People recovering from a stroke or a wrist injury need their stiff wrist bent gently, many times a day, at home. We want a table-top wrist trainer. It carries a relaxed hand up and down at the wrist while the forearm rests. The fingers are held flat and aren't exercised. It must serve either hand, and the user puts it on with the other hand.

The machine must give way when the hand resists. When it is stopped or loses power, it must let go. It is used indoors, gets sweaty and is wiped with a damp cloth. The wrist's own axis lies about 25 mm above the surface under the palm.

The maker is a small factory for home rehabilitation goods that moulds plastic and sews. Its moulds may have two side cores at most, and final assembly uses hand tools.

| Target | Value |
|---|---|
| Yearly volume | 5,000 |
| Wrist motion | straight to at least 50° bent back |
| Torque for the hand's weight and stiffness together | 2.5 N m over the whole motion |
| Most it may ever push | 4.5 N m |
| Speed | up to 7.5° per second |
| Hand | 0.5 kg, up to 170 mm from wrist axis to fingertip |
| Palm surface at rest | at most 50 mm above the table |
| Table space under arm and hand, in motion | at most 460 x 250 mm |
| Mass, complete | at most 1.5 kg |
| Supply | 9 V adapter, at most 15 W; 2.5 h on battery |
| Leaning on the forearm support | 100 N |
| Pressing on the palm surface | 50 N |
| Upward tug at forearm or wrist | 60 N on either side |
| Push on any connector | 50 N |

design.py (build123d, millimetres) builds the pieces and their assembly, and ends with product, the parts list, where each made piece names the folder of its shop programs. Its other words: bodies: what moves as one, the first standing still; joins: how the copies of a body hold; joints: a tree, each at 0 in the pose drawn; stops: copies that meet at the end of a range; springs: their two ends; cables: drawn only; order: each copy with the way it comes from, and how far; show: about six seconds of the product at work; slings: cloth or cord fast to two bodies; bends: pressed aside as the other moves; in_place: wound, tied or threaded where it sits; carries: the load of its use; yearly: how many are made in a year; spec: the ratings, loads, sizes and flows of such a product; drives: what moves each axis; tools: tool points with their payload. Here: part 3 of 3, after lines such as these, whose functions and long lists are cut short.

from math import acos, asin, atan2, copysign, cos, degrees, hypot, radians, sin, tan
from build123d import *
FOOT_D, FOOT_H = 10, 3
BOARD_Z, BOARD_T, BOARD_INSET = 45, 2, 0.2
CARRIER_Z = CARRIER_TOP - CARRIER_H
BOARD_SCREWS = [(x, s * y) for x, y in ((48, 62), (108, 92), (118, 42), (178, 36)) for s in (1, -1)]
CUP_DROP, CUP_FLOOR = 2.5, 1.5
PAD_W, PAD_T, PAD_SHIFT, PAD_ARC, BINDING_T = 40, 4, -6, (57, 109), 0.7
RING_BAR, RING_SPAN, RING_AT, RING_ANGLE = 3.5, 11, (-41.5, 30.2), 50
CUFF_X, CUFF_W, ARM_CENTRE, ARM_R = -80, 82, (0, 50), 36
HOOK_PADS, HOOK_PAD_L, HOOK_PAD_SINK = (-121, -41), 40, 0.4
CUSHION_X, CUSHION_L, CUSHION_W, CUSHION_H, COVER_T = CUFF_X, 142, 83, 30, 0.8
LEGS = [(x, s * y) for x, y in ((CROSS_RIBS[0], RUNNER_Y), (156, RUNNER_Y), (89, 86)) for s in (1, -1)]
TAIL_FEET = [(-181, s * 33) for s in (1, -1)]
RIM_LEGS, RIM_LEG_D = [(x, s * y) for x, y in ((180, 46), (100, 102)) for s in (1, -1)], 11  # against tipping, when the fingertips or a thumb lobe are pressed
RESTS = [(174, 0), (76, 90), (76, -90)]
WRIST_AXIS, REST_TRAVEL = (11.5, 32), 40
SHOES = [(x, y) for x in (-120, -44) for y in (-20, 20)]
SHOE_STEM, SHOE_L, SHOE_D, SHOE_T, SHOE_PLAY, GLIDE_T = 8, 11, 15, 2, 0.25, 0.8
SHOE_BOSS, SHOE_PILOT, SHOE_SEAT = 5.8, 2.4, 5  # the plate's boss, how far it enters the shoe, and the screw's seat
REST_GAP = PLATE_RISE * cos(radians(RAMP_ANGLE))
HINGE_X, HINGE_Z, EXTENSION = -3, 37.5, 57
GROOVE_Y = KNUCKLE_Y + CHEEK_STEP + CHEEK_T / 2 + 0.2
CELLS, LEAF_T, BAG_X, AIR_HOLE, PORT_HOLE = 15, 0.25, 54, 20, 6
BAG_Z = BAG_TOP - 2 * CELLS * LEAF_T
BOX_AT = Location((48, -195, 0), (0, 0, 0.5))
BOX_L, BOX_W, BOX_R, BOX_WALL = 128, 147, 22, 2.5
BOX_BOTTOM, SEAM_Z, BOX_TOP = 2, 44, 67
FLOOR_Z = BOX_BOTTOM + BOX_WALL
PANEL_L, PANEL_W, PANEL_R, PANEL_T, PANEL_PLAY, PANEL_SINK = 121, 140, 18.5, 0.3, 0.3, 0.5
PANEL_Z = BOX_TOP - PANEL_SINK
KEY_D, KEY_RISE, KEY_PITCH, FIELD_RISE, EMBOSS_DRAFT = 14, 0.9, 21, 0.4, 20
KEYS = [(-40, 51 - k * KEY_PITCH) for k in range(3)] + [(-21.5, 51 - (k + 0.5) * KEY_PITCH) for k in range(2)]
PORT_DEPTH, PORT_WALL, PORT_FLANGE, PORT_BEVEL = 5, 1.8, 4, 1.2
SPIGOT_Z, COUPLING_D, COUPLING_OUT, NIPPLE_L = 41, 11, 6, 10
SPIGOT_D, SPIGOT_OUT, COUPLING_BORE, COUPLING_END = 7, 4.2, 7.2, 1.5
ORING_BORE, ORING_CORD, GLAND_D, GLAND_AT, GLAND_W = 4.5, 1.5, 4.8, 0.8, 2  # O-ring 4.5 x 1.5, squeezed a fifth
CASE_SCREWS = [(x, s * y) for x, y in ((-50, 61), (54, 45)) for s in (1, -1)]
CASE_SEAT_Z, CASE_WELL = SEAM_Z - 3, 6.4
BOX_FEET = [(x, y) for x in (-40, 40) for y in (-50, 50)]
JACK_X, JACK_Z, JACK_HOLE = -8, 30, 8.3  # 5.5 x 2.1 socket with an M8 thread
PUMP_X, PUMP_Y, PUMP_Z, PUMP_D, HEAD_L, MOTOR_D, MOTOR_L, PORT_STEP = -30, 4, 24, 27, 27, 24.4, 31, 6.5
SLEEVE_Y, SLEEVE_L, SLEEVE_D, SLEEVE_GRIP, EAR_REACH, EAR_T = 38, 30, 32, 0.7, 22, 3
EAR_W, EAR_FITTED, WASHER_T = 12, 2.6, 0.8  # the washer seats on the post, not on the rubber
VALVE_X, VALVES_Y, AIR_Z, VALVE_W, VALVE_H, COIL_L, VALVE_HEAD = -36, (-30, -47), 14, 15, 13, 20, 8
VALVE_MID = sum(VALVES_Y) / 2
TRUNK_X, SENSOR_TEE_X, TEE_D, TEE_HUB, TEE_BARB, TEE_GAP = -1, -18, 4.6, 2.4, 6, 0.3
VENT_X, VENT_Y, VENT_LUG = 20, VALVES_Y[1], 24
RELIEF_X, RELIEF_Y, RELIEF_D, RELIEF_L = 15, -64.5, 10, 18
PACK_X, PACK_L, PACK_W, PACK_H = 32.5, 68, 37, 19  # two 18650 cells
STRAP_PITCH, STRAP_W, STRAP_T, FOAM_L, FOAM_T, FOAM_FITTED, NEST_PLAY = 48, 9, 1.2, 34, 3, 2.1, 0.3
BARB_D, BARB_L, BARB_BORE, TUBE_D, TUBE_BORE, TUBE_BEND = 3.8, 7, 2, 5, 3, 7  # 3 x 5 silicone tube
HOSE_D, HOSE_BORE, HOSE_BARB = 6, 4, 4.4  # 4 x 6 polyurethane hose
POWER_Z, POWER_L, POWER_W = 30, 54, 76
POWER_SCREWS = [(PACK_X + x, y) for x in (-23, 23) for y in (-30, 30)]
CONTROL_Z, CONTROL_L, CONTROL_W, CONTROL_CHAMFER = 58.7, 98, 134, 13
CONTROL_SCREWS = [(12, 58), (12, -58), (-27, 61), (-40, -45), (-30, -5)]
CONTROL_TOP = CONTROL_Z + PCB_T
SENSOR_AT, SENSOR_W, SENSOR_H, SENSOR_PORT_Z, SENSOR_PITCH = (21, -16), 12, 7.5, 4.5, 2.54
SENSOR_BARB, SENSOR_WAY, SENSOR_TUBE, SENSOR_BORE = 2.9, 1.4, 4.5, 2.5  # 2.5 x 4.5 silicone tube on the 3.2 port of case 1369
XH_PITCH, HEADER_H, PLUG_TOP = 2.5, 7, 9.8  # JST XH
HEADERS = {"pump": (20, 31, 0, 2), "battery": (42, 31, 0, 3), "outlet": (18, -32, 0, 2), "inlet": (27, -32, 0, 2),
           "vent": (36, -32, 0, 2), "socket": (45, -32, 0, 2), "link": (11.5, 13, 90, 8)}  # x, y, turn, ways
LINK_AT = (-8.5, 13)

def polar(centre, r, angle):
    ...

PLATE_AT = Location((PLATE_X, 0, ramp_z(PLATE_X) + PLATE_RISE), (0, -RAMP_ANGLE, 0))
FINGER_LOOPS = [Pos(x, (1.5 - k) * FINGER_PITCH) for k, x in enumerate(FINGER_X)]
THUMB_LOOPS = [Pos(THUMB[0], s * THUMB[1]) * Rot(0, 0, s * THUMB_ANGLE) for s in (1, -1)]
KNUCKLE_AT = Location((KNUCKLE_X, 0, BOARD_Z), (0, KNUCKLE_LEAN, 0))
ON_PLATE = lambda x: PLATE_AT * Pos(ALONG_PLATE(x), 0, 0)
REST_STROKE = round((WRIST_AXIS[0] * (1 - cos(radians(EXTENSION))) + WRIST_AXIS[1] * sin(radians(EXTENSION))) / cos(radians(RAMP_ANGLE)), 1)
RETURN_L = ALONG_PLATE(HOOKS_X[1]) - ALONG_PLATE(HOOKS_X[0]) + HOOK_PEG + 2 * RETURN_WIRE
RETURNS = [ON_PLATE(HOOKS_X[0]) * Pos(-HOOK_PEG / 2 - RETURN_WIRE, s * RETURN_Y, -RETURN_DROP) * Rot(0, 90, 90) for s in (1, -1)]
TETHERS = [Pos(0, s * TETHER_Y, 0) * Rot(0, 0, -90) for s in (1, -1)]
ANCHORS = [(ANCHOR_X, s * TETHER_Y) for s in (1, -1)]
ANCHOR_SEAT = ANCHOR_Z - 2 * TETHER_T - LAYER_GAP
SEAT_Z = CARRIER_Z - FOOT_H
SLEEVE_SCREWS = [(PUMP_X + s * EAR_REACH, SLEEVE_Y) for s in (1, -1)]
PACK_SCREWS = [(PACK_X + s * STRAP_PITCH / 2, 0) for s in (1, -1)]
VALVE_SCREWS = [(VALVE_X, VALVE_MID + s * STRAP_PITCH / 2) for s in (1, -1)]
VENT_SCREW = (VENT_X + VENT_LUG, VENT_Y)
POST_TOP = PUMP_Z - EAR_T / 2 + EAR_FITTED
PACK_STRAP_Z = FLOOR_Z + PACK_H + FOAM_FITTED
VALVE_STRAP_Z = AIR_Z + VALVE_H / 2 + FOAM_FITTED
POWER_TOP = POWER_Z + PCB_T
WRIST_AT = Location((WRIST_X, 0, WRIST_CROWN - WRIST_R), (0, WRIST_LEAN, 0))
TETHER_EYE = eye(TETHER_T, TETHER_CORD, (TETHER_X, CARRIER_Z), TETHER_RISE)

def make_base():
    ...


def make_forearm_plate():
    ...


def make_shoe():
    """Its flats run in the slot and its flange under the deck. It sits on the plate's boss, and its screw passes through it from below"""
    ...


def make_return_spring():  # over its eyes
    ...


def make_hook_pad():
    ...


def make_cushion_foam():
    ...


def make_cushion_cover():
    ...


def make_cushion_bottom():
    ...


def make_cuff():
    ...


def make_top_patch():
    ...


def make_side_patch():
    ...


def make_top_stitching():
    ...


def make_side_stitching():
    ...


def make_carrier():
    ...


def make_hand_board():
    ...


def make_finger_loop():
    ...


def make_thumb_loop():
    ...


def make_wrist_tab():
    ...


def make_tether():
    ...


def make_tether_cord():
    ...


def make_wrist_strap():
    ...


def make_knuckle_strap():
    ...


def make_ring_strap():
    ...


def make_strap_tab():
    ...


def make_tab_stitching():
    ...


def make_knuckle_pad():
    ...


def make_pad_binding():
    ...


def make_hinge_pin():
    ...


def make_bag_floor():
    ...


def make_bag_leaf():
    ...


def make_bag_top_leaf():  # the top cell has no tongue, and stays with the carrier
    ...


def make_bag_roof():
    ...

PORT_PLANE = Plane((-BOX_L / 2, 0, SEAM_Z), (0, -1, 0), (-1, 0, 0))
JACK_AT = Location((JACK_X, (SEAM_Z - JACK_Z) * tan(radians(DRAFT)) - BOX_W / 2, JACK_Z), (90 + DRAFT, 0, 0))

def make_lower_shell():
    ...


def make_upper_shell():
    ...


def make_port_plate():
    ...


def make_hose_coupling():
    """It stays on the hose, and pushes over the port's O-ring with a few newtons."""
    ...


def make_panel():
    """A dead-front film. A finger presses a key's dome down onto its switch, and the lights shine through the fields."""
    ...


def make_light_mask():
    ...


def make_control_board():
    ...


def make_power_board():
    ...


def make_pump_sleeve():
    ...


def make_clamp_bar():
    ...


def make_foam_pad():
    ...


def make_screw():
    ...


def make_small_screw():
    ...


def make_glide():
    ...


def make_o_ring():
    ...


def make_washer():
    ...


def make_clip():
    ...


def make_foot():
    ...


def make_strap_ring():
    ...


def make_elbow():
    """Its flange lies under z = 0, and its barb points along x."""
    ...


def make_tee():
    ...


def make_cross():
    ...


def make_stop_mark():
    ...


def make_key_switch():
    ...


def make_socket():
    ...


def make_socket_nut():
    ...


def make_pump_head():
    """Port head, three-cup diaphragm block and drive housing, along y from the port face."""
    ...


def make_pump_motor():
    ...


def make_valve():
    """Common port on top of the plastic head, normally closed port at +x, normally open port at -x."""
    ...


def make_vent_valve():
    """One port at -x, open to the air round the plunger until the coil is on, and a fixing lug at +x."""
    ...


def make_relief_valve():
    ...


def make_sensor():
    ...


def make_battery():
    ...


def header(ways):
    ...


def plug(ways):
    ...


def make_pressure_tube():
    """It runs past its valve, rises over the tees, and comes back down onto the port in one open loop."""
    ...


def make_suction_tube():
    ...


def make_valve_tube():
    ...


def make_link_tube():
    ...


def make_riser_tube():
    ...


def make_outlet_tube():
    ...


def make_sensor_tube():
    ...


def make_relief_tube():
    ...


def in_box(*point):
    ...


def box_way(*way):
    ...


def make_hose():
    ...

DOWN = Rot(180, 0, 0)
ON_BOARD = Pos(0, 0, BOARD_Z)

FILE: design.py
PUMP_AT = BOX_AT * Pos(PUMP_X, PUMP_Y, PUMP_Z)
HEADER_AT = {name: BOX_AT * Pos(x, y, POWER_TOP) * Rot(0, 0, turn) for name, (x, y, turn, _) in HEADERS.items()}
HEADER_AT["control"] = BOX_AT * Pos(*LINK_AT, CONTROL_Z) * Rot(0, 0, 90) * DOWN
TWO_WAY = ("pump", "outlet", "inlet", "socket", "vent")
SPIGOT_AT = BOX_AT * PORT_PLANE.location * Pos(0, SPIGOT_Z - SEAM_Z, 0)
LEAVES = [Pos(0, 0, BAG_Z + k * LEAF_T) for k in range(2 * CELLS)]
BOX_SCREWS = [(x, y, z) for places, z in ((PACK_SCREWS, PACK_STRAP_Z + STRAP_T), (VALVE_SCREWS, VALVE_STRAP_Z + STRAP_T),
                                          (SLEEVE_SCREWS, POST_TOP + WASHER_T), (POWER_SCREWS, POWER_TOP), ([VENT_SCREW], AIR_Z + 1)) for x, y in places]

if __name__ == "__main__":
    screw, small_screw, foot, shoe, glide, hook_pad = make_screw(), make_small_screw(), make_foot(), make_shoe(), make_glide(), make_hook_pad()
    finger_loop, thumb_loop, clip, washer = make_finger_loop(), make_thumb_loop(), make_clip(), make_washer()
    leaf, tee = make_bag_leaf(), make_tee()
    valve, valve_tube, bar, foam_pad, switch = make_valve(), make_valve_tube(), make_clamp_bar(), make_foam_pad(), make_key_switch()
    rest_pad, return_spring, tether, tether_cord = make_foot(), make_return_spring(), make_tether(), make_tether_cord()
    headers, plugs = {ways: header(ways) for ways in (2, 3, 8)}, {ways: plug(ways) for ways in (2, 3, 8)}
    assembly = Compound(children=[
        Location() * make_base(),  # Base-1
        PLATE_AT * make_forearm_plate(),  # Forearm plate-1
        *[ON_PLATE(x) * Pos(0, y, GLIDE_T - REST_GAP - SHOE_SEAT) * DOWN * screw for x, y in SHOES],  # Screw
        *[ON_PLATE(x) * Pos(0, y, GLIDE_T - REST_GAP) * shoe for x, y in SHOES],  # Shoe
        *[ON_PLATE(x) * Pos(0, y, -REST_GAP) * glide for x, y in SHOES],  # Glide
        *[at * return_spring for at in RETURNS],  # Return spring
        *[ON_PLATE(x) * Pos(0, 0, -HOOK_PAD_SINK) * hook_pad for x in HOOK_PADS],  # Hook pad
        *[Pos(x, y, FOOT_H) * foot for x, y in LEGS + TAIL_FEET + RIM_LEGS],  # Foot
        *[Pos(x, y, SEAT_Z) * DOWN * rest_pad for x, y in RESTS],  # Rest pad
        ON_PLATE(CUSHION_X) * make_cushion_bottom(),  # Cushion bottom-1
        ON_PLATE(CUSHION_X) * make_cushion_foam(),  # Cushion foam-1
        ON_PLATE(CUSHION_X) * make_cushion_cover(),  # Cushion cover-1
        ON_PLATE(CUFF_X) * make_cuff(),  # Cuff-1
        ON_PLATE(CUFF_X) * make_top_patch(),  # Top patch-1
        ON_PLATE(CUFF_X) * make_side_patch(),  # Side patch-1
        ON_PLATE(CUFF_X) * make_top_stitching(),  # Top stitching-1
        ON_PLATE(CUFF_X) * make_side_stitching(),  # Side stitching-1

        Location((HINGE_X, 0, HINGE_Z), (90, 0, 0)) * make_hinge_pin(),  # Hinge pin-1
        *[Location((HINGE_X, s * GROOVE_Y, HINGE_Z), (-s * 90, 0, 0)) * clip for s in (1, -1)],  # Clip
        Location() * make_carrier(),  # Carrier-1
        Location() * make_hand_board(),  # Hand board-1
        *[Pos(x, y, CARRIER_Z - CUP_DROP) * DOWN * small_screw for x, y in BOARD_SCREWS],  # Small screw
        *[ON_BOARD * at * finger_loop for at in FINGER_LOOPS],  # Finger loop
        *[ON_BOARD * at * thumb_loop for at in THUMB_LOOPS],  # Thumb loop
        Location() * make_wrist_strap(),  # Wrist strap-1
        WRIST_AT * make_wrist_tab(),  # Wrist tab-1
        *[at * tether for at in TETHERS],  # Tether
        *[at * Pos(0, *TETHER_EYE[0][:2]) * tether_cord for at in TETHERS],  # Tether cord
        KNUCKLE_AT * make_knuckle_strap(),  # Knuckle strap-1
        KNUCKLE_AT * make_ring_strap(),  # Ring strap-1
        KNUCKLE_AT * make_strap_tab(),  # Strap tab-1
        KNUCKLE_AT * make_tab_stitching(),  # Tab stitching-1
        KNUCKLE_AT * Pos(0, *RING_AT) * Rot(RING_ANGLE, 0, 0) * make_strap_ring(),  # Strap ring-1
        KNUCKLE_AT * Pos(PAD_SHIFT, 0, 0) * make_knuckle_pad(),  # Knuckle pad-1
        KNUCKLE_AT * Pos(PAD_SHIFT, 0, 0) * make_pad_binding(),  # Pad binding-1
        LEAVES[0] * make_bag_floor(),  # Bag floor-1
        *[at * leaf for at in LEAVES[1:-2]],  # Bag leaf
        LEAVES[-2] * make_bag_top_leaf(),  # Bag top leaf-1
        LEAVES[-1] * make_bag_roof(),  # Bag roof-1
        Pos(BAG_X, 0, BAG_Z) * make_elbow(),  # Elbow-1
        Location() * make_hose(),  # Hose-1
        BOX_AT * make_lower_shell(),  # Lower shell-1
        BOX_AT * make_upper_shell(),  # Upper shell-1
        BOX_AT * PORT_PLANE.location * make_port_plate(),  # Port plate-1
        SPIGOT_AT * Pos(0, 0, GLAND_AT + GLAND_W / 2) * make_o_ring(),  # O-ring-1
        SPIGOT_AT * Pos(0, 0, -PORT_DEPTH) * make_hose_coupling(),  # Hose coupling-1
        BOX_AT * Pos(0, 0, PANEL_Z) * make_panel(),  # Panel-1
        BOX_AT * Pos(*KEYS[0], PANEL_Z + PANEL_T + KEY_RISE) * make_stop_mark(),  # Stop mark-1
        *[BOX_AT * Pos(x, y, FOOT_H) * foot for x, y in BOX_FEET],  # Foot
        *[BOX_AT * Pos(*at) * screw for at in BOX_SCREWS],  # Screw
        *[BOX_AT * Pos(x, y, CASE_SEAT_Z) * DOWN * screw for x, y in CASE_SCREWS],  # Screw
        *[Pos(x, y, ANCHOR_SEAT - WASHER_T) * DOWN * screw for x, y in ANCHORS],  # Screw
        BOX_AT * JACK_AT * make_socket(),  # Power socket-1
        BOX_AT * JACK_AT * Pos(0, 0, -BOX_WALL - 4) * make_socket_nut(),  # Socket nut-1
        PUMP_AT * make_pump_head(),  # Pump head-1
        PUMP_AT * make_pump_motor(),  # Pump motor-1
        BOX_AT * Pos(PUMP_X, SLEEVE_Y, PUMP_Z) * make_pump_sleeve(),  # Pump sleeve-1
        *[BOX_AT * Pos(x, y, POST_TOP) * washer for x, y in SLEEVE_SCREWS],  # Washer
        *[Pos(x, y, ANCHOR_SEAT) * DOWN * washer for x, y in ANCHORS],  # Washer
        *[BOX_AT * Pos(VALVE_X, y, AIR_Z) * Rot(0, 0, turn) * valve for y, turn in zip(VALVES_Y, (0, 180))],  # Valve
        BOX_AT * Pos(TRUNK_X, VALVES_Y[0], AIR_Z) * tee,  # Tee-1
        BOX_AT * Pos(SENSOR_TEE_X, 0, SPIGOT_Z) * Rot(0, 0, 90) * tee,  # Tee-2
        BOX_AT * Pos(TRUNK_X, VALVES_Y[1], AIR_Z) * make_cross(),  # Cross-1
        BOX_AT * Pos(VENT_X, VENT_Y, AIR_Z) * make_vent_valve(),  # Vent valve-1
        BOX_AT * Pos(RELIEF_X, RELIEF_Y, AIR_Z) * make_relief_valve(),  # Relief valve-1
        BOX_AT * make_pressure_tube(),  # Pressure tube-1
        BOX_AT * make_suction_tube(),  # Suction tube-1
        *[BOX_AT * Pos(0, y, 0) * valve_tube for y in VALVES_Y],  # Valve tube
        BOX_AT * Pos(2 * TRUNK_X, VENT_Y, 0) * Rot(0, 0, 180) * valve_tube,  # Valve tube-3
        BOX_AT * make_link_tube(),  # Link tube-1
        BOX_AT * make_riser_tube(),  # Riser tube-1
        BOX_AT * make_outlet_tube(),  # Outlet tube-1
        BOX_AT * make_sensor_tube(),  # Sensor tube-1
        BOX_AT * make_relief_tube(),  # Relief tube-1
        BOX_AT * Pos(PACK_X, 0, FLOOR_Z) * make_battery(),  # Battery-1
        BOX_AT * Pos(PACK_X, 0, PACK_STRAP_Z) * Rot(0, 0, 90) * bar,  # Clamp bar-1
        BOX_AT * Pos(VALVE_X, VALVE_MID, VALVE_STRAP_Z) * bar,  # Clamp bar-2
        BOX_AT * Pos(PACK_X, 0, PACK_STRAP_Z - FOAM_T) * Rot(0, 0, 90) * foam_pad,  # Foam pad-1
        BOX_AT * Pos(VALVE_X, VALVE_MID, VALVE_STRAP_Z - FOAM_T) * foam_pad,  # Foam pad-2
        BOX_AT * Pos(0, 0, POWER_Z) * make_power_board(),  # Power board-1
        BOX_AT * Pos(*SENSOR_AT, POWER_TOP) * make_sensor(),  # Pressure sensor-1
        BOX_AT * Pos(0, 0, CONTROL_Z) * make_control_board(),  # Control board-1
        *[BOX_AT * Pos(x, y, CONTROL_Z) * DOWN * small_screw for x, y in CONTROL_SCREWS],  # Small screw
        BOX_AT * Pos(0, 0, CONTROL_TOP) * make_light_mask(),  # Light mask-1
        *[BOX_AT * Pos(x, y, CONTROL_TOP) * switch for x, y in KEYS],  # Key switch
        *[HEADER_AT[name] * headers[2] for name in TWO_WAY],  # Two-way header
        *[HEADER_AT[name] * plugs[2] for name in TWO_WAY],  # Two-way plug
        HEADER_AT["battery"] * headers[3],  # Battery header-1
        HEADER_AT["battery"] * plugs[3],  # Battery plug-1
        *[HEADER_AT[name] * headers[8] for name in ("link", "control")],  # Link header
        *[HEADER_AT[name] * plugs[8] for name in ("link", "control")],  # Link plug
    ])

GREY, WHITE, CLOTH = "#c3c1b6 plastic", "#e6e4dc plastic", "#141416 fabric"
MADE = {"Base": ("ABS", "#b5b2a2 plastic"), "Forearm plate": ("ABS", GREY), "Carrier": ("ABS", GREY), "Hand board": ("PP", "#62b0e8 plastic"),
        "Cushion bottom": ("fabric", "#2f9db4 fabric"), "Cushion cover": ("fabric", "#2f9db4 fabric"), "Cushion foam": ("foam", "white foam"),
        "Cuff": ("fabric", CLOTH), "Top patch": ("fabric", "#3c3c40 plastic"), "Side patch": ("fabric", "#3c3c40 plastic"),
        "Shoe": ("acetal (POM)", "white plastic"), "Hook pad": ("fabric", CLOTH), "Wrist tab": ("fabric", CLOTH), "Wrist strap": ("fabric", CLOTH),
        "Knuckle strap": ("fabric", CLOTH), "Ring strap": ("fabric", CLOTH), "Strap tab": ("fabric", "#2a2a2c plastic"), "Knuckle pad": ("foam", CLOTH),
        "Tether": ("fabric", CLOTH), "Return spring": ("stainless steel 304", "stainless steel"),
        "Hinge pin": ("stainless steel 303", "stainless steel"),
        **dict.fromkeys(("Bag floor", "Bag leaf", "Bag top leaf", "Bag roof"), ("fabric", "#2b2b2e fabric")),  # TPU-coated nylon, airtight and weldable
        "Hose coupling": ("acetal (POM)", WHITE),
        "Lower shell": ("ABS", WHITE), "Upper shell": ("ABS", WHITE), "Port plate": ("ABS", WHITE), "Panel": ("PET", "#1f1e1d plastic"),
        "Light mask": ("ABS", "black plastic"), "Control board": ("FR4", "green"), "Power board": ("FR4", "green"),
        "Pump sleeve": ("rubber EPDM", "black rubber"),
        "Clamp bar": ("galvanised steel DX51D", "zinc steel"), "Foam pad": ("foam", "black foam")}
PUMP = "two-port diaphragm air pump with 370 motor, 7.4 V 0.45 A, 3 L/min, 60 kPa and -45 kPa"
TUBE = {"bought": "silicone tube 3 x 5, cut to length", "material": "silicone", "finish": "#e8e8e4 rubber", "tube": TUBE_D}
ELASTIC = {"bought": "woven ribbed elastic 25 mm, hot-cut to length", "material": "fabric", "finish": "#1e1e22 fabric", "grams": 1.3}
THREAD = {"bought": "black polyester sewing thread, Tex 70", "material": "fabric", "finish": "#0c0c0e fabric", "grams": 0.05}
XH = lambda name, grams: {"bought": name, "material": "PA6", "finish": "#f0ead8 plastic", "grams": grams}
BOUGHT = {"Screw": {"bought": "TAPPING 2.9x9.5"}, "Small screw": {"bought": "TAPPING 2.2x6.5"},
          "Glide": {"bought": "PTFE washer 8.2 x 15 x 0.8", "material": "PTFE", "finish": "white plastic", "grams": 0.25},
          "O-ring": {"bought": "ORING 4.5x1.5", "material": "rubber NBR"},
          "Finger loop": ELASTIC, "Thumb loop": ELASTIC, "Top stitching": THREAD, "Side stitching": THREAD, "Tab stitching": THREAD,
          "Strap ring": {"bought": "acetal loop for 25 mm webbing", "material": "acetal (POM)", "finish": "black plastic", "grams": 1.1},
          "Elbow": {"bought": "weld-on TPU elbow port for air bags, barb for 4 mm hose", "material": "TPU", "finish": "black rubber", "grams": 0.8},
          "Tee": {"bought": "barbed tee for 3 mm tube", "material": "PP", "finish": "white plastic", "grams": 0.2},
          "Cross": {"bought": "barbed cross for 3 mm tube", "material": "PP", "finish": "white plastic", "grams": 0.3},
          "Key switch": {"bought": "tactile switch PTS645, 6 x 6 x 7, surface mount, 1.6 N, 0.25 travel, 12 V 50 mA", "material": "PA6", "finish": "black plastic", "grams": 0.3},
          "Stop mark": {"bought": "red polyester label 11 mm, printed STOP", "material": "PET", "finish": "#c4201c plastic", "grams": 0.03},
          "Tether cord": {"bought": "hard polyester piping cord 3 mm, cut to length", "material": "fabric", "finish": CLOTH, "grams": 0.1},
          "Washer": {"bought": "large washer ISO 7093, 3.2 x 9 x 0.8", "material": "steel", "finish": "zinc steel", "grams": 0.35},
          "Clip": {"bought": "DIN6799 4"}, "Foot": {"bought": "FOOT 10x3"}, "Rest pad": {"bought": "FOOT 10x3"},
          "Power socket": {"bought": "JACK 5.5x2.1"}, "Socket nut": {"bought": "ISO4035 M8x1"},
          "Pad binding": {"bought": "binding tape 16 mm, cut to length", "material": "fabric", "finish": "#232326 fabric", "grams": 1},
          "Hose": {"bought": "polyurethane air hose 4 x 6, 1.2 m", "material": "TPU", "finish": "black rubber", "tube": HOSE_D},
          "Pump head": {"bought": PUMP, "material": "acetal (POM)", "finish": "white plastic", "grams": 18},
          "Pump motor": {"bought": PUMP, "material": "steel", "finish": "zinc steel", "grams": 50},
          "Valve": {"bought": "three-way solenoid air valve 0520, 7.4 V 0.2 A", "material": "steel", "finish": "zinc steel", "grams": 17},
          "Vent valve": {"bought": "normally open solenoid exhaust valve 0520, 7.4 V 0.1 A", "material": "steel", "finish": "zinc steel", "grams": 14},
          "Relief valve": {"bought": "pressure and vacuum relief valve, opens at 14 kPa and at -6 kPa", "material": "acetal (POM)", "finish": "#d8d8d0 plastic", "grams": 3},
          "Pressure sensor": {"bought": "pressure sensor MPXV7025GP, 5 V, -25 to 25 kPa", "material": "PPS-GF40", "finish": "black plastic", "grams": 1.5},
          "Battery": {"bought": "lithium-ion battery pack 2S 18650, 7.4 V 2500 mAh, with protection board and thermistor", "finish": "#2a62c0 plastic", "grams": 98},
          "Pressure tube": TUBE, "Suction tube": TUBE, "Valve tube": TUBE, "Link tube": TUBE, "Riser tube": TUBE, "Outlet tube": TUBE, "Relief tube": TUBE,
          "Sensor tube": {**TUBE, "bought": "silicone tube 2.5 x 4.5, cut to length", "tube": SENSOR_TUBE},
          "Two-way header": XH("JST B2B-XH-A header, 3 A", 0.3), "Two-way plug": XH("JST XHP-2 plug, 3 A", 0.2),
          "Battery header": XH("JST B3B-XH-A header, 3 A", 0.4), "Battery plug": XH("JST XHP-3 plug, 3 A", 0.3),
          "Link header": XH("JST B8B-XH-A header, 3 A", 0.9), "Link plug": XH("JST XHP-8 plug, 3 A", 0.8)}
PIECES = {**{name: {"folder": name.lower().replace(" ", "_"), "material": material, "finish": finish} for name, (material, finish) in MADE.items()}, **BOUGHT}


def copies(name, first, last):
    return [f"{name}-{k}" for k in range(first, last + 1)]


def threaded(*names):  # also for cloth that was sewn to such a strap, and tubes that are bent onto their barbs
    return [{"put": [name], "in_place": "threaded"} for name in names]


def put(names, way, travel=30):
    return {"put": [names] if isinstance(names, str) else names, "from": list(way), "travel": travel}


def lead(colour, d, *stops):
    """A wire through points of the box, each with its direction."""
    return {"d": d, "finish": f"{colour} rubber", "through": [["frame", list(in_box(*at)), list(box_way(*way))] for at, way in stops]}


def contact(name, pin):
    """Where a wire enters a plug on the power board."""
    x, y, turn, ways = HEADERS[name]
    return (*polar((x, y), (pin - (ways + 1) / 2) * XH_PITCH, turn), POWER_TOP + PLUG_TOP - 0.5), (0, 0, -1)


UP, UNDER = (0, 0, 1), (0, 0, -1)
PIN_AT, SQUARE = [HINGE_X, 0, HINGE_Z], PLATE_AT.z_axis.direction
LOOP_Z = POWER_TOP + PLUG_TOP + 5
MOTOR_END = PUMP_Y + HEAD_L + MOTOR_L
# Rails. VIN: 9 V 2 A from the adapter at the socket, through a 2 A fuse, to the charger. VBAT: 7.4 V from the protected pack, through a 2 A fuse, charged at 0.5 A.
# VSYS: the higher of the two through diodes, 1.1 A. +5V: from two more diodes and a regulator, 0.1 A, for the controller, keys, display and sensor.
# VDRIVE: VSYS behind the series switch Q5 and Q7, which conducts only while the run latch on the control board is set. Pump and valves hang on it.
# Pump motor (0.45 A, 1.5 A if switched straight on, so pulsed for its start and for speed): Q1, plug "pump". Valve on the pump's outlet (0.2 A): Q2, plug "outlet". Valve on its inlet (0.2 A): Q3, plug "inlet".
# Both valves on: the pump fills the air bag. Both off: it empties it. Inlet valve alone: the bag is shut and holds.
# Vent valve (0.1 A): straight across VDRIVE, plug "vent". Without that rail it opens the bag to the air, under pressure or vacuum alike.
# The pressure sensor sits on the power board and is switched with the drive. The pack's thermistor goes to the charger.
# The sensor's signal, the pack's voltage, three gates and the latch pass the eight-way link, whose loop lets the lid stand beside the open box.
# Each key presses a tactile switch on the control board. Start/stop toggles the latch and on/off clears it, both without the controller;
# a watchdog clears it 1.6 s after the controller's last pulse, and so does a power cut. There is no brake or encoder.
BAG = ["Bag floor-1", *copies("Bag leaf", 1, 2 * CELLS - 3), "Bag top leaf-1", "Bag roof-1"]
WIRES = []
for pin, colour in ((1, "red"), (2, "black")):
    s = 3 - 2 * pin
    WIRES.append(lead(colour, 1.3, ((PUMP_X, MOTOR_END + 2.5, PUMP_Z + 8 * s), (0.7, 0.7, 0)), ((-15, 66, 35 + 2 * s), (1, 0, 0.4)),
                      ((contact("pump", pin)[0][0], 39, LOOP_Z + 0.5), (0, -1, 0)), contact("pump", pin)))
    WIRES.append(lead(colour, 1.3, ((JACK_X + 2 * s, JACK_AT.position.Y + 12.5, JACK_Z), (0, 1, 0)), ((8, -52 - 2 * s, 36), (1, 0, 0.3)),
                      ((contact("socket", pin)[0][0], -40, LOOP_Z + s), (0, 1, 0)), contact("socket", pin)))
    WIRES.append(lead(colour, 1.1, ((VALVE_X - 10, VALVES_Y[0] + 3 + 1.5 * s, AIR_Z + VALVE_H / 2), UP), ((-44, -22 + 1.5 * s, 40), (0.3, 0, 1)), ((-30, -23 + 1.5 * s, 48), (1, 0, 0)),
                      ((contact("outlet", pin)[0][0] - 7, -30 + 1.5 * s, LOOP_Z + 1.5), (1, -0.2, 0)), contact("outlet", pin)))
    WIRES.append(lead(colour, 1.1, ((VALVE_X + 10, VALVES_Y[1] + 1.5 * s, AIR_Z + VALVE_H / 2), UP), ((-12, -47 + 1.5 * s, 43), (1, 0, 0.4)),
                      ((contact("inlet", pin)[0][0], -40, LOOP_Z + 3.5 + s), (0.2, 1, 0)), contact("inlet", pin)))
    WIRES.append(lead(colour, 1.1, ((contact("vent", pin)[0][0], VENT_Y + 4, AIR_Z + VALVE_H / 2), UP), ((contact("vent", pin)[0][0], VENT_Y + 5, LOOP_Z - 6), UP), contact("vent", pin)))
for pin, colour in ((1, "red"), (2, "yellow"), (3, "black")):
    x = contact("battery", pin)[0][0]
    WIRES.append(lead(colour, 1.3, ((x, PACK_L / 2, 18), (0, 1, 0)), ((x, 45, 32), UP), ((x, 37, LOOP_Z + 1), (0, -1, 0)), contact("battery", pin)))
for pin in range(1, 9):
    (x, y, z), _ = contact("link", pin)
    WIRES.append(lead("grey" if pin > 1 else "red", 1, ((LINK_AT[0], y, CONTROL_Z - PLUG_TOP + 0.5), UNDER), ((LINK_AT[0] + 5, y, 41), (1, 0, 0)),
                      ((LINK_AT[0] + 10, y, 47), UP), ((x - 3, y, 54), (1, 0, 0)), ((50, y, 54), (1, 0, 0)), ((54, y, 50), UNDER), ((50, y, LOOP_Z), (-1, 0, 0)),
                      ((x + 5, y, LOOP_Z), (-1, 0, 0)), contact("link", pin)))

product = {
    "name": "Pneumatic wrist trainer",
    "yearly": 5000,
    "pieces": PIECES,
    "bodies": {"frame": ["Base-1"],
               "rest": ["Forearm plate-1", *copies("Screw", 1, 4), *copies("Shoe", 1, 4), *copies("Glide", 1, 4), *copies("Hook pad", 1, 2),
                        "Cushion bottom-1", "Cushion foam-1", "Cushion cover-1", "Cuff-1", "Top patch-1", "Side patch-1", "Top stitching-1", "Side stitching-1"],
               "hand": ["Carrier-1", "Hand board-1", *copies("Small screw", 1, 8), *copies("Finger loop", 1, 4), *copies("Thumb loop", 1, 2),
                        "Wrist strap-1", "Wrist tab-1", "Knuckle strap-1", "Ring strap-1", "Strap tab-1", "Tab stitching-1", "Strap ring-1", "Knuckle pad-1", "Pad binding-1",
                        "Bag roof-1", *copies("Tether", 1, 2), *copies("Tether cord", 1, 2)]},
    "joints": [{"name": "wrist", "type": "hinge", "on": "frame", "moves": "hand", "at": PIN_AT, "axis": [0, -1, 0], "range": [0, EXTENSION]},
               # the forearm takes the rest along, against its springs
               {"name": "rest", "type": "slide", "on": "frame", "moves": "rest", "at": list(PLATE_AT.position), "axis": [*(-PLATE_AT.x_axis.direction)], "range": [0, REST_TRAVEL]}],
    "stops": [{"joint": "wrist", "at": 0, "between": ["Carrier-1", "Rest pad-1"]},
              *[{"joint": "rest", "at": at, "between": ["Shoe-1", "Base-1"]} for at in (0, REST_TRAVEL)]],
    "springs": [{"copy": f"Return spring-{k}", "from": ["rest", list(at.position)], "to": ["frame", list((at * Pos(0, 0, RETURN_L)).position)]} for k, at in enumerate(RETURNS, 1)],
    "slings": [*[[tether, "frame", "hand"] for tether in copies("Tether", 1, 2)],  # taut at full extension
               ["Bag top leaf-1", "frame", "hand"]],
    "bends": [["Wrist strap-1", "Base-1"]],  # the strap's free tail brushes the base as the board rises
    "drives": [{"joint": "wrist", "by": ["Bag floor-1", "Bag roof-1"], "rated": 2.5, "peak": 3.8, "speed": 7.5, "brake": False}],  # the fixed and the moving end of the air bag
    "tools": [{"on": "Hand board-1", "at": [85, 0, BOARD_Z], "payload_kg": 0.5}],
    "joins": [["Cushion cover-1", "Cushion bottom-1", "sew"], ["Top patch-1", "Cuff-1", "sew"], ["Side patch-1", "Cuff-1", "sew"],
              ["Top stitching-1", "Top patch-1", "sew"], ["Side stitching-1", "Side patch-1", "sew"], ["Tab stitching-1", "Strap tab-1", "sew"],
              *[[pad, "Forearm plate-1", "glue"] for pad in copies("Hook pad", 1, 2)],
              *[["Cushion bottom-1", pad, "sew"] for pad in copies("Hook pad", 1, 2)],  # loop cloth on hook tape, which comes off for washing
              ["Cuff-1", "Forearm plate-1", "sew"],  # threaded through the plate's slots and shut by its hook patches
              # each loop passes through the board and is sewn to itself
              *[[loop, "Hand board-1", "sew"] for loop in copies("Finger loop", 1, 4) + copies("Thumb loop", 1, 2)],
              *[[f"Tether cord-{k}", f"Tether-{k}", "sew"] for k in (1, 2)],
              ["Wrist strap-1", "Carrier-1", "sew"],  # its end passes round the strip beside the right slot and is box-stitched to itself over 50
              ["Wrist tab-1", "Wrist strap-1", "sew"],
              ["Knuckle strap-1", "Hand board-1", "sew"],  # it passes through a slot and is sewn to the ring strap beneath the board
              ["Strap ring-1", "Ring strap-1", "sew"],  # the ring hangs in the strap's sewn eye
              ["Ring strap-1", "Knuckle strap-1", "sew"], ["Strap tab-1", "Knuckle strap-1", "sew"], ["Knuckle pad-1", "Knuckle strap-1", "sew"], ["Pad binding-1", "Knuckle pad-1", "sew"],
              *[[upper, lower, "weld"] for lower, upper in zip(["Elbow-1", *BAG], BAG)],  # high-frequency welds: the elbow and the rings first, then each cell's rim
              ["Bag floor-1", "Base-1", "glue"], ["Bag roof-1", "Carrier-1", "glue"],  # acrylic transfer tape on primer, over the 36 of the rings only
              *[[foot, "Base-1", "glue"] for foot in copies("Foot", 1, 12) + copies("Rest pad", 1, 3)], *[[foot, "Lower shell-1", "glue"] for foot in copies("Foot", 13, 16)],
              ["Clip-1", "Hinge pin-1", "snap"], ["Clip-2", "Hinge pin-1", "snap"],
              ["Hose-1", "Elbow-1", "press"], ["Hose-1", "Hose coupling-1", "press"], ["Hose coupling-1", "O-ring-1", "press"],
              ["Panel-1", "Upper shell-1", "glue"], ["Stop mark-1", "Panel-1", "glue"], ["Pump head-1", "Pump sleeve-1", "press"],
              ["Foam pad-1", "Clamp bar-1", "glue"], ["Foam pad-2", "Clamp bar-2", "glue"],
              *[[tube, end, "press"] for tube, ends in (("Pressure tube-1", ("Pump head-1", "Valve-1")), ("Suction tube-1", ("Pump head-1", "Valve-2")),
                                                        ("Valve tube-1", ("Valve-1", "Tee-1")), ("Valve tube-2", ("Valve-2", "Cross-1")), ("Valve tube-3", ("Vent valve-1", "Cross-1")),
                                                        ("Link tube-1", ("Cross-1", "Tee-1")), ("Riser tube-1", ("Tee-1", "Tee-2")),
                                                        ("Outlet tube-1", ("Tee-2", "Port plate-1")), ("Sensor tube-1", ("Tee-2", "Pressure sensor-1")),
                                                        ("Relief tube-1", ("Cross-1", "Relief valve-1"))) for end in ends],
              *[[part, "Power board-1", "solder"] for part in [*copies("Two-way header", 1, 5), "Battery header-1", "Link header-1", "Pressure sensor-1"]],
              *[[part, "Control board-1", "solder"] for part in [*copies("Key switch", 1, 5), "Link header-2"]],
              # the plugs hold by their contacts and a friction lock, and the headers' pins aren't drawn
              *[[f"{kind} plug-{k}", f"{kind} header-{k}", "press"] for kind, count in (("Two-way", 5), ("Battery", 1), ("Link", 2)) for k in range(1, count + 1)]],
    "cables": WIRES,
    "order": [
        put("Base-1", UP), put(copies("Foot", 1, 12), UNDER), put(copies("Rest pad", 1, 3), UP),
        {"group": "blue board", "steps": [put("Hand board-1", UP), *threaded(*copies("Finger loop", 1, 4), *copies("Thumb loop", 1, 2)), put("Strap ring-1", UP),
                                          *threaded("Ring strap-1", "Knuckle strap-1", "Strap tab-1", "Tab stitching-1", "Knuckle pad-1", "Pad binding-1")]},
        {"group": "air bag", "steps": [put(name, UP) for name in ["Elbow-1", *BAG]]},
        put("@air bag", UP, 40),
        put("Carrier-1", UP), put("Hinge pin-1", (0, 1, 0), 90), put(copies("Clip", 1, 2), (-1, 0, -0.3), 25),
        *threaded(*copies("Tether", 1, 2), *copies("Tether cord", 1, 2)), put(copies("Washer", 3, 4), UNDER), put(copies("Screw", 20, 21), UNDER),
        put("@blue board", UP), put(copies("Small screw", 1, 8), UNDER, 50), *threaded("Wrist strap-1", "Wrist tab-1"),
        put(copies("Glide", 1, 4), SQUARE), put("Forearm plate-1", SQUARE), put(copies("Shoe", 1, 4), -SQUARE), put(copies("Screw", 1, 4), -SQUARE),
        put(copies("Return spring", 1, 2), -SQUARE), put(copies("Hook pad", 1, 2), SQUARE),
        {"group": "cushion", "steps": [put("Cushion bottom-1", UP), put("Cushion foam-1", UP), put("Cushion cover-1", UP)]},
        put("@cushion", UP), *threaded("Cuff-1", "Top patch-1", "Top stitching-1", "Side patch-1", "Side stitching-1"),
        {"group": "air", "steps": [put("Cross-1", UP), put("Link tube-1", box_way(0, 1, 0)), put("Tee-1", box_way(0, 1, 0)),
                                   put(copies("Valve tube", 1, 2), box_way(-1, 0, 0)), put("Valve tube-3", box_way(1, 0, 0)),
                                   put(copies("Valve", 1, 2), box_way(-1, 0, 0)), put("Vent valve-1", box_way(1, 0, 0)),
                                   *threaded("Relief tube-1"), put("Relief valve-1", box_way(1, 0, 0))]},
        {"group": "pump", "steps": [put(["Pump head-1", "Pump motor-1"], UP), put("Pump sleeve-1", box_way(0, 1, 0), 50)]},
        {"group": "power", "steps": [put("Power board-1", UP), put([*copies("Two-way header", 1, 5), "Battery header-1", "Link header-1", "Pressure sensor-1"], UP)]},
        {"group": "control", "steps": [put("Control board-1", UP), put(copies("Key switch", 1, 5), UP), put("Link header-2", UNDER)]},
        {"group": "lid", "steps": [put("Upper shell-1", UP), put("Panel-1", UP), put("Stop mark-1", UP), put("Light mask-1", UNDER), put("@control", UNDER),
                                   put(copies("Small screw", 9, 13), UNDER), put("Link plug-2", UNDER)]},
        {"group": "box", "steps": [
            put("Lower shell-1", UP), put(copies("Foot", 13, 16), UNDER), put("Port plate-1", UP), put("Battery-1", UP, 50), put("@air", UP, 50),
            put(copies("Foam pad", 1, 2), UP), put(copies("Clamp bar", 1, 2), UP), put([*copies("Screw", 5, 8), "Screw-15"], UP, 50),
            put("@pump", UP, 50), put(copies("Washer", 1, 2), UP), put(copies("Screw", 9, 10), UP),
            put("Power socket-1", (BOX_AT * JACK_AT).z_axis.direction), put("Socket nut-1", -(BOX_AT * JACK_AT).z_axis.direction, 12),
            put("@power", UP), put(copies("Screw", 11, 14), UP), put("Outlet tube-1", box_way(1, 0, 0), 10), put("Tee-2", box_way(1, 0, 0), 10),
            *threaded("Pressure tube-1", "Suction tube-1", "Riser tube-1", "Sensor tube-1"),
            put([*copies("Two-way plug", 1, 5), "Battery plug-1", "Link plug-1"], UP), put("@lid", UP, 40), put(copies("Screw", 16, 19), UNDER, 60)]},
        put("@box", UP, 80), {"put": ["O-ring-1"], "in_place": "opened"}, put("Hose coupling-1", box_way(-1, 0, 0), 20), *threaded("Hose-1")],
    "carries": [{"on": ["Forearm plate-1"], "newtons": 100}],
    "show": [{"light": True, "seconds": 0.5},
             {"move": {"wrist": EXTENSION, "rest": REST_STROKE}, "seconds": 3}, {"move": {"wrist": 0, "rest": 0}, "seconds": 2.5}],
    "spec": {"grams": 1200,
             "volts": 9, "watts": 15, "run_hours": 2.5, "loads": [{"in": "Bag leaf-1", "bar": 0.14}, {"on": "Hand board-1", "newtons": 50, "way": list(UNDER), "at": [85, 0, BOARD_Z]},
                                                              {"on": "Port plate-1", "newtons": 50, "way": list(box_way(1, 0, 0)), "at": list((SPIGOT_AT * Pos(0, SPIGOT_D / 2, -PORT_DEPTH)).position)}],
             "flows": [{"of": "air", "bar": 0.14, "in": list(in_box(PUMP_X + PORT_STEP, PUMP_Y - 3, PUMP_Z)), "out": [BAG_X, 0, (BAG_Z + CARRIER_Z) / 2], "bore": 1.2}]},
}
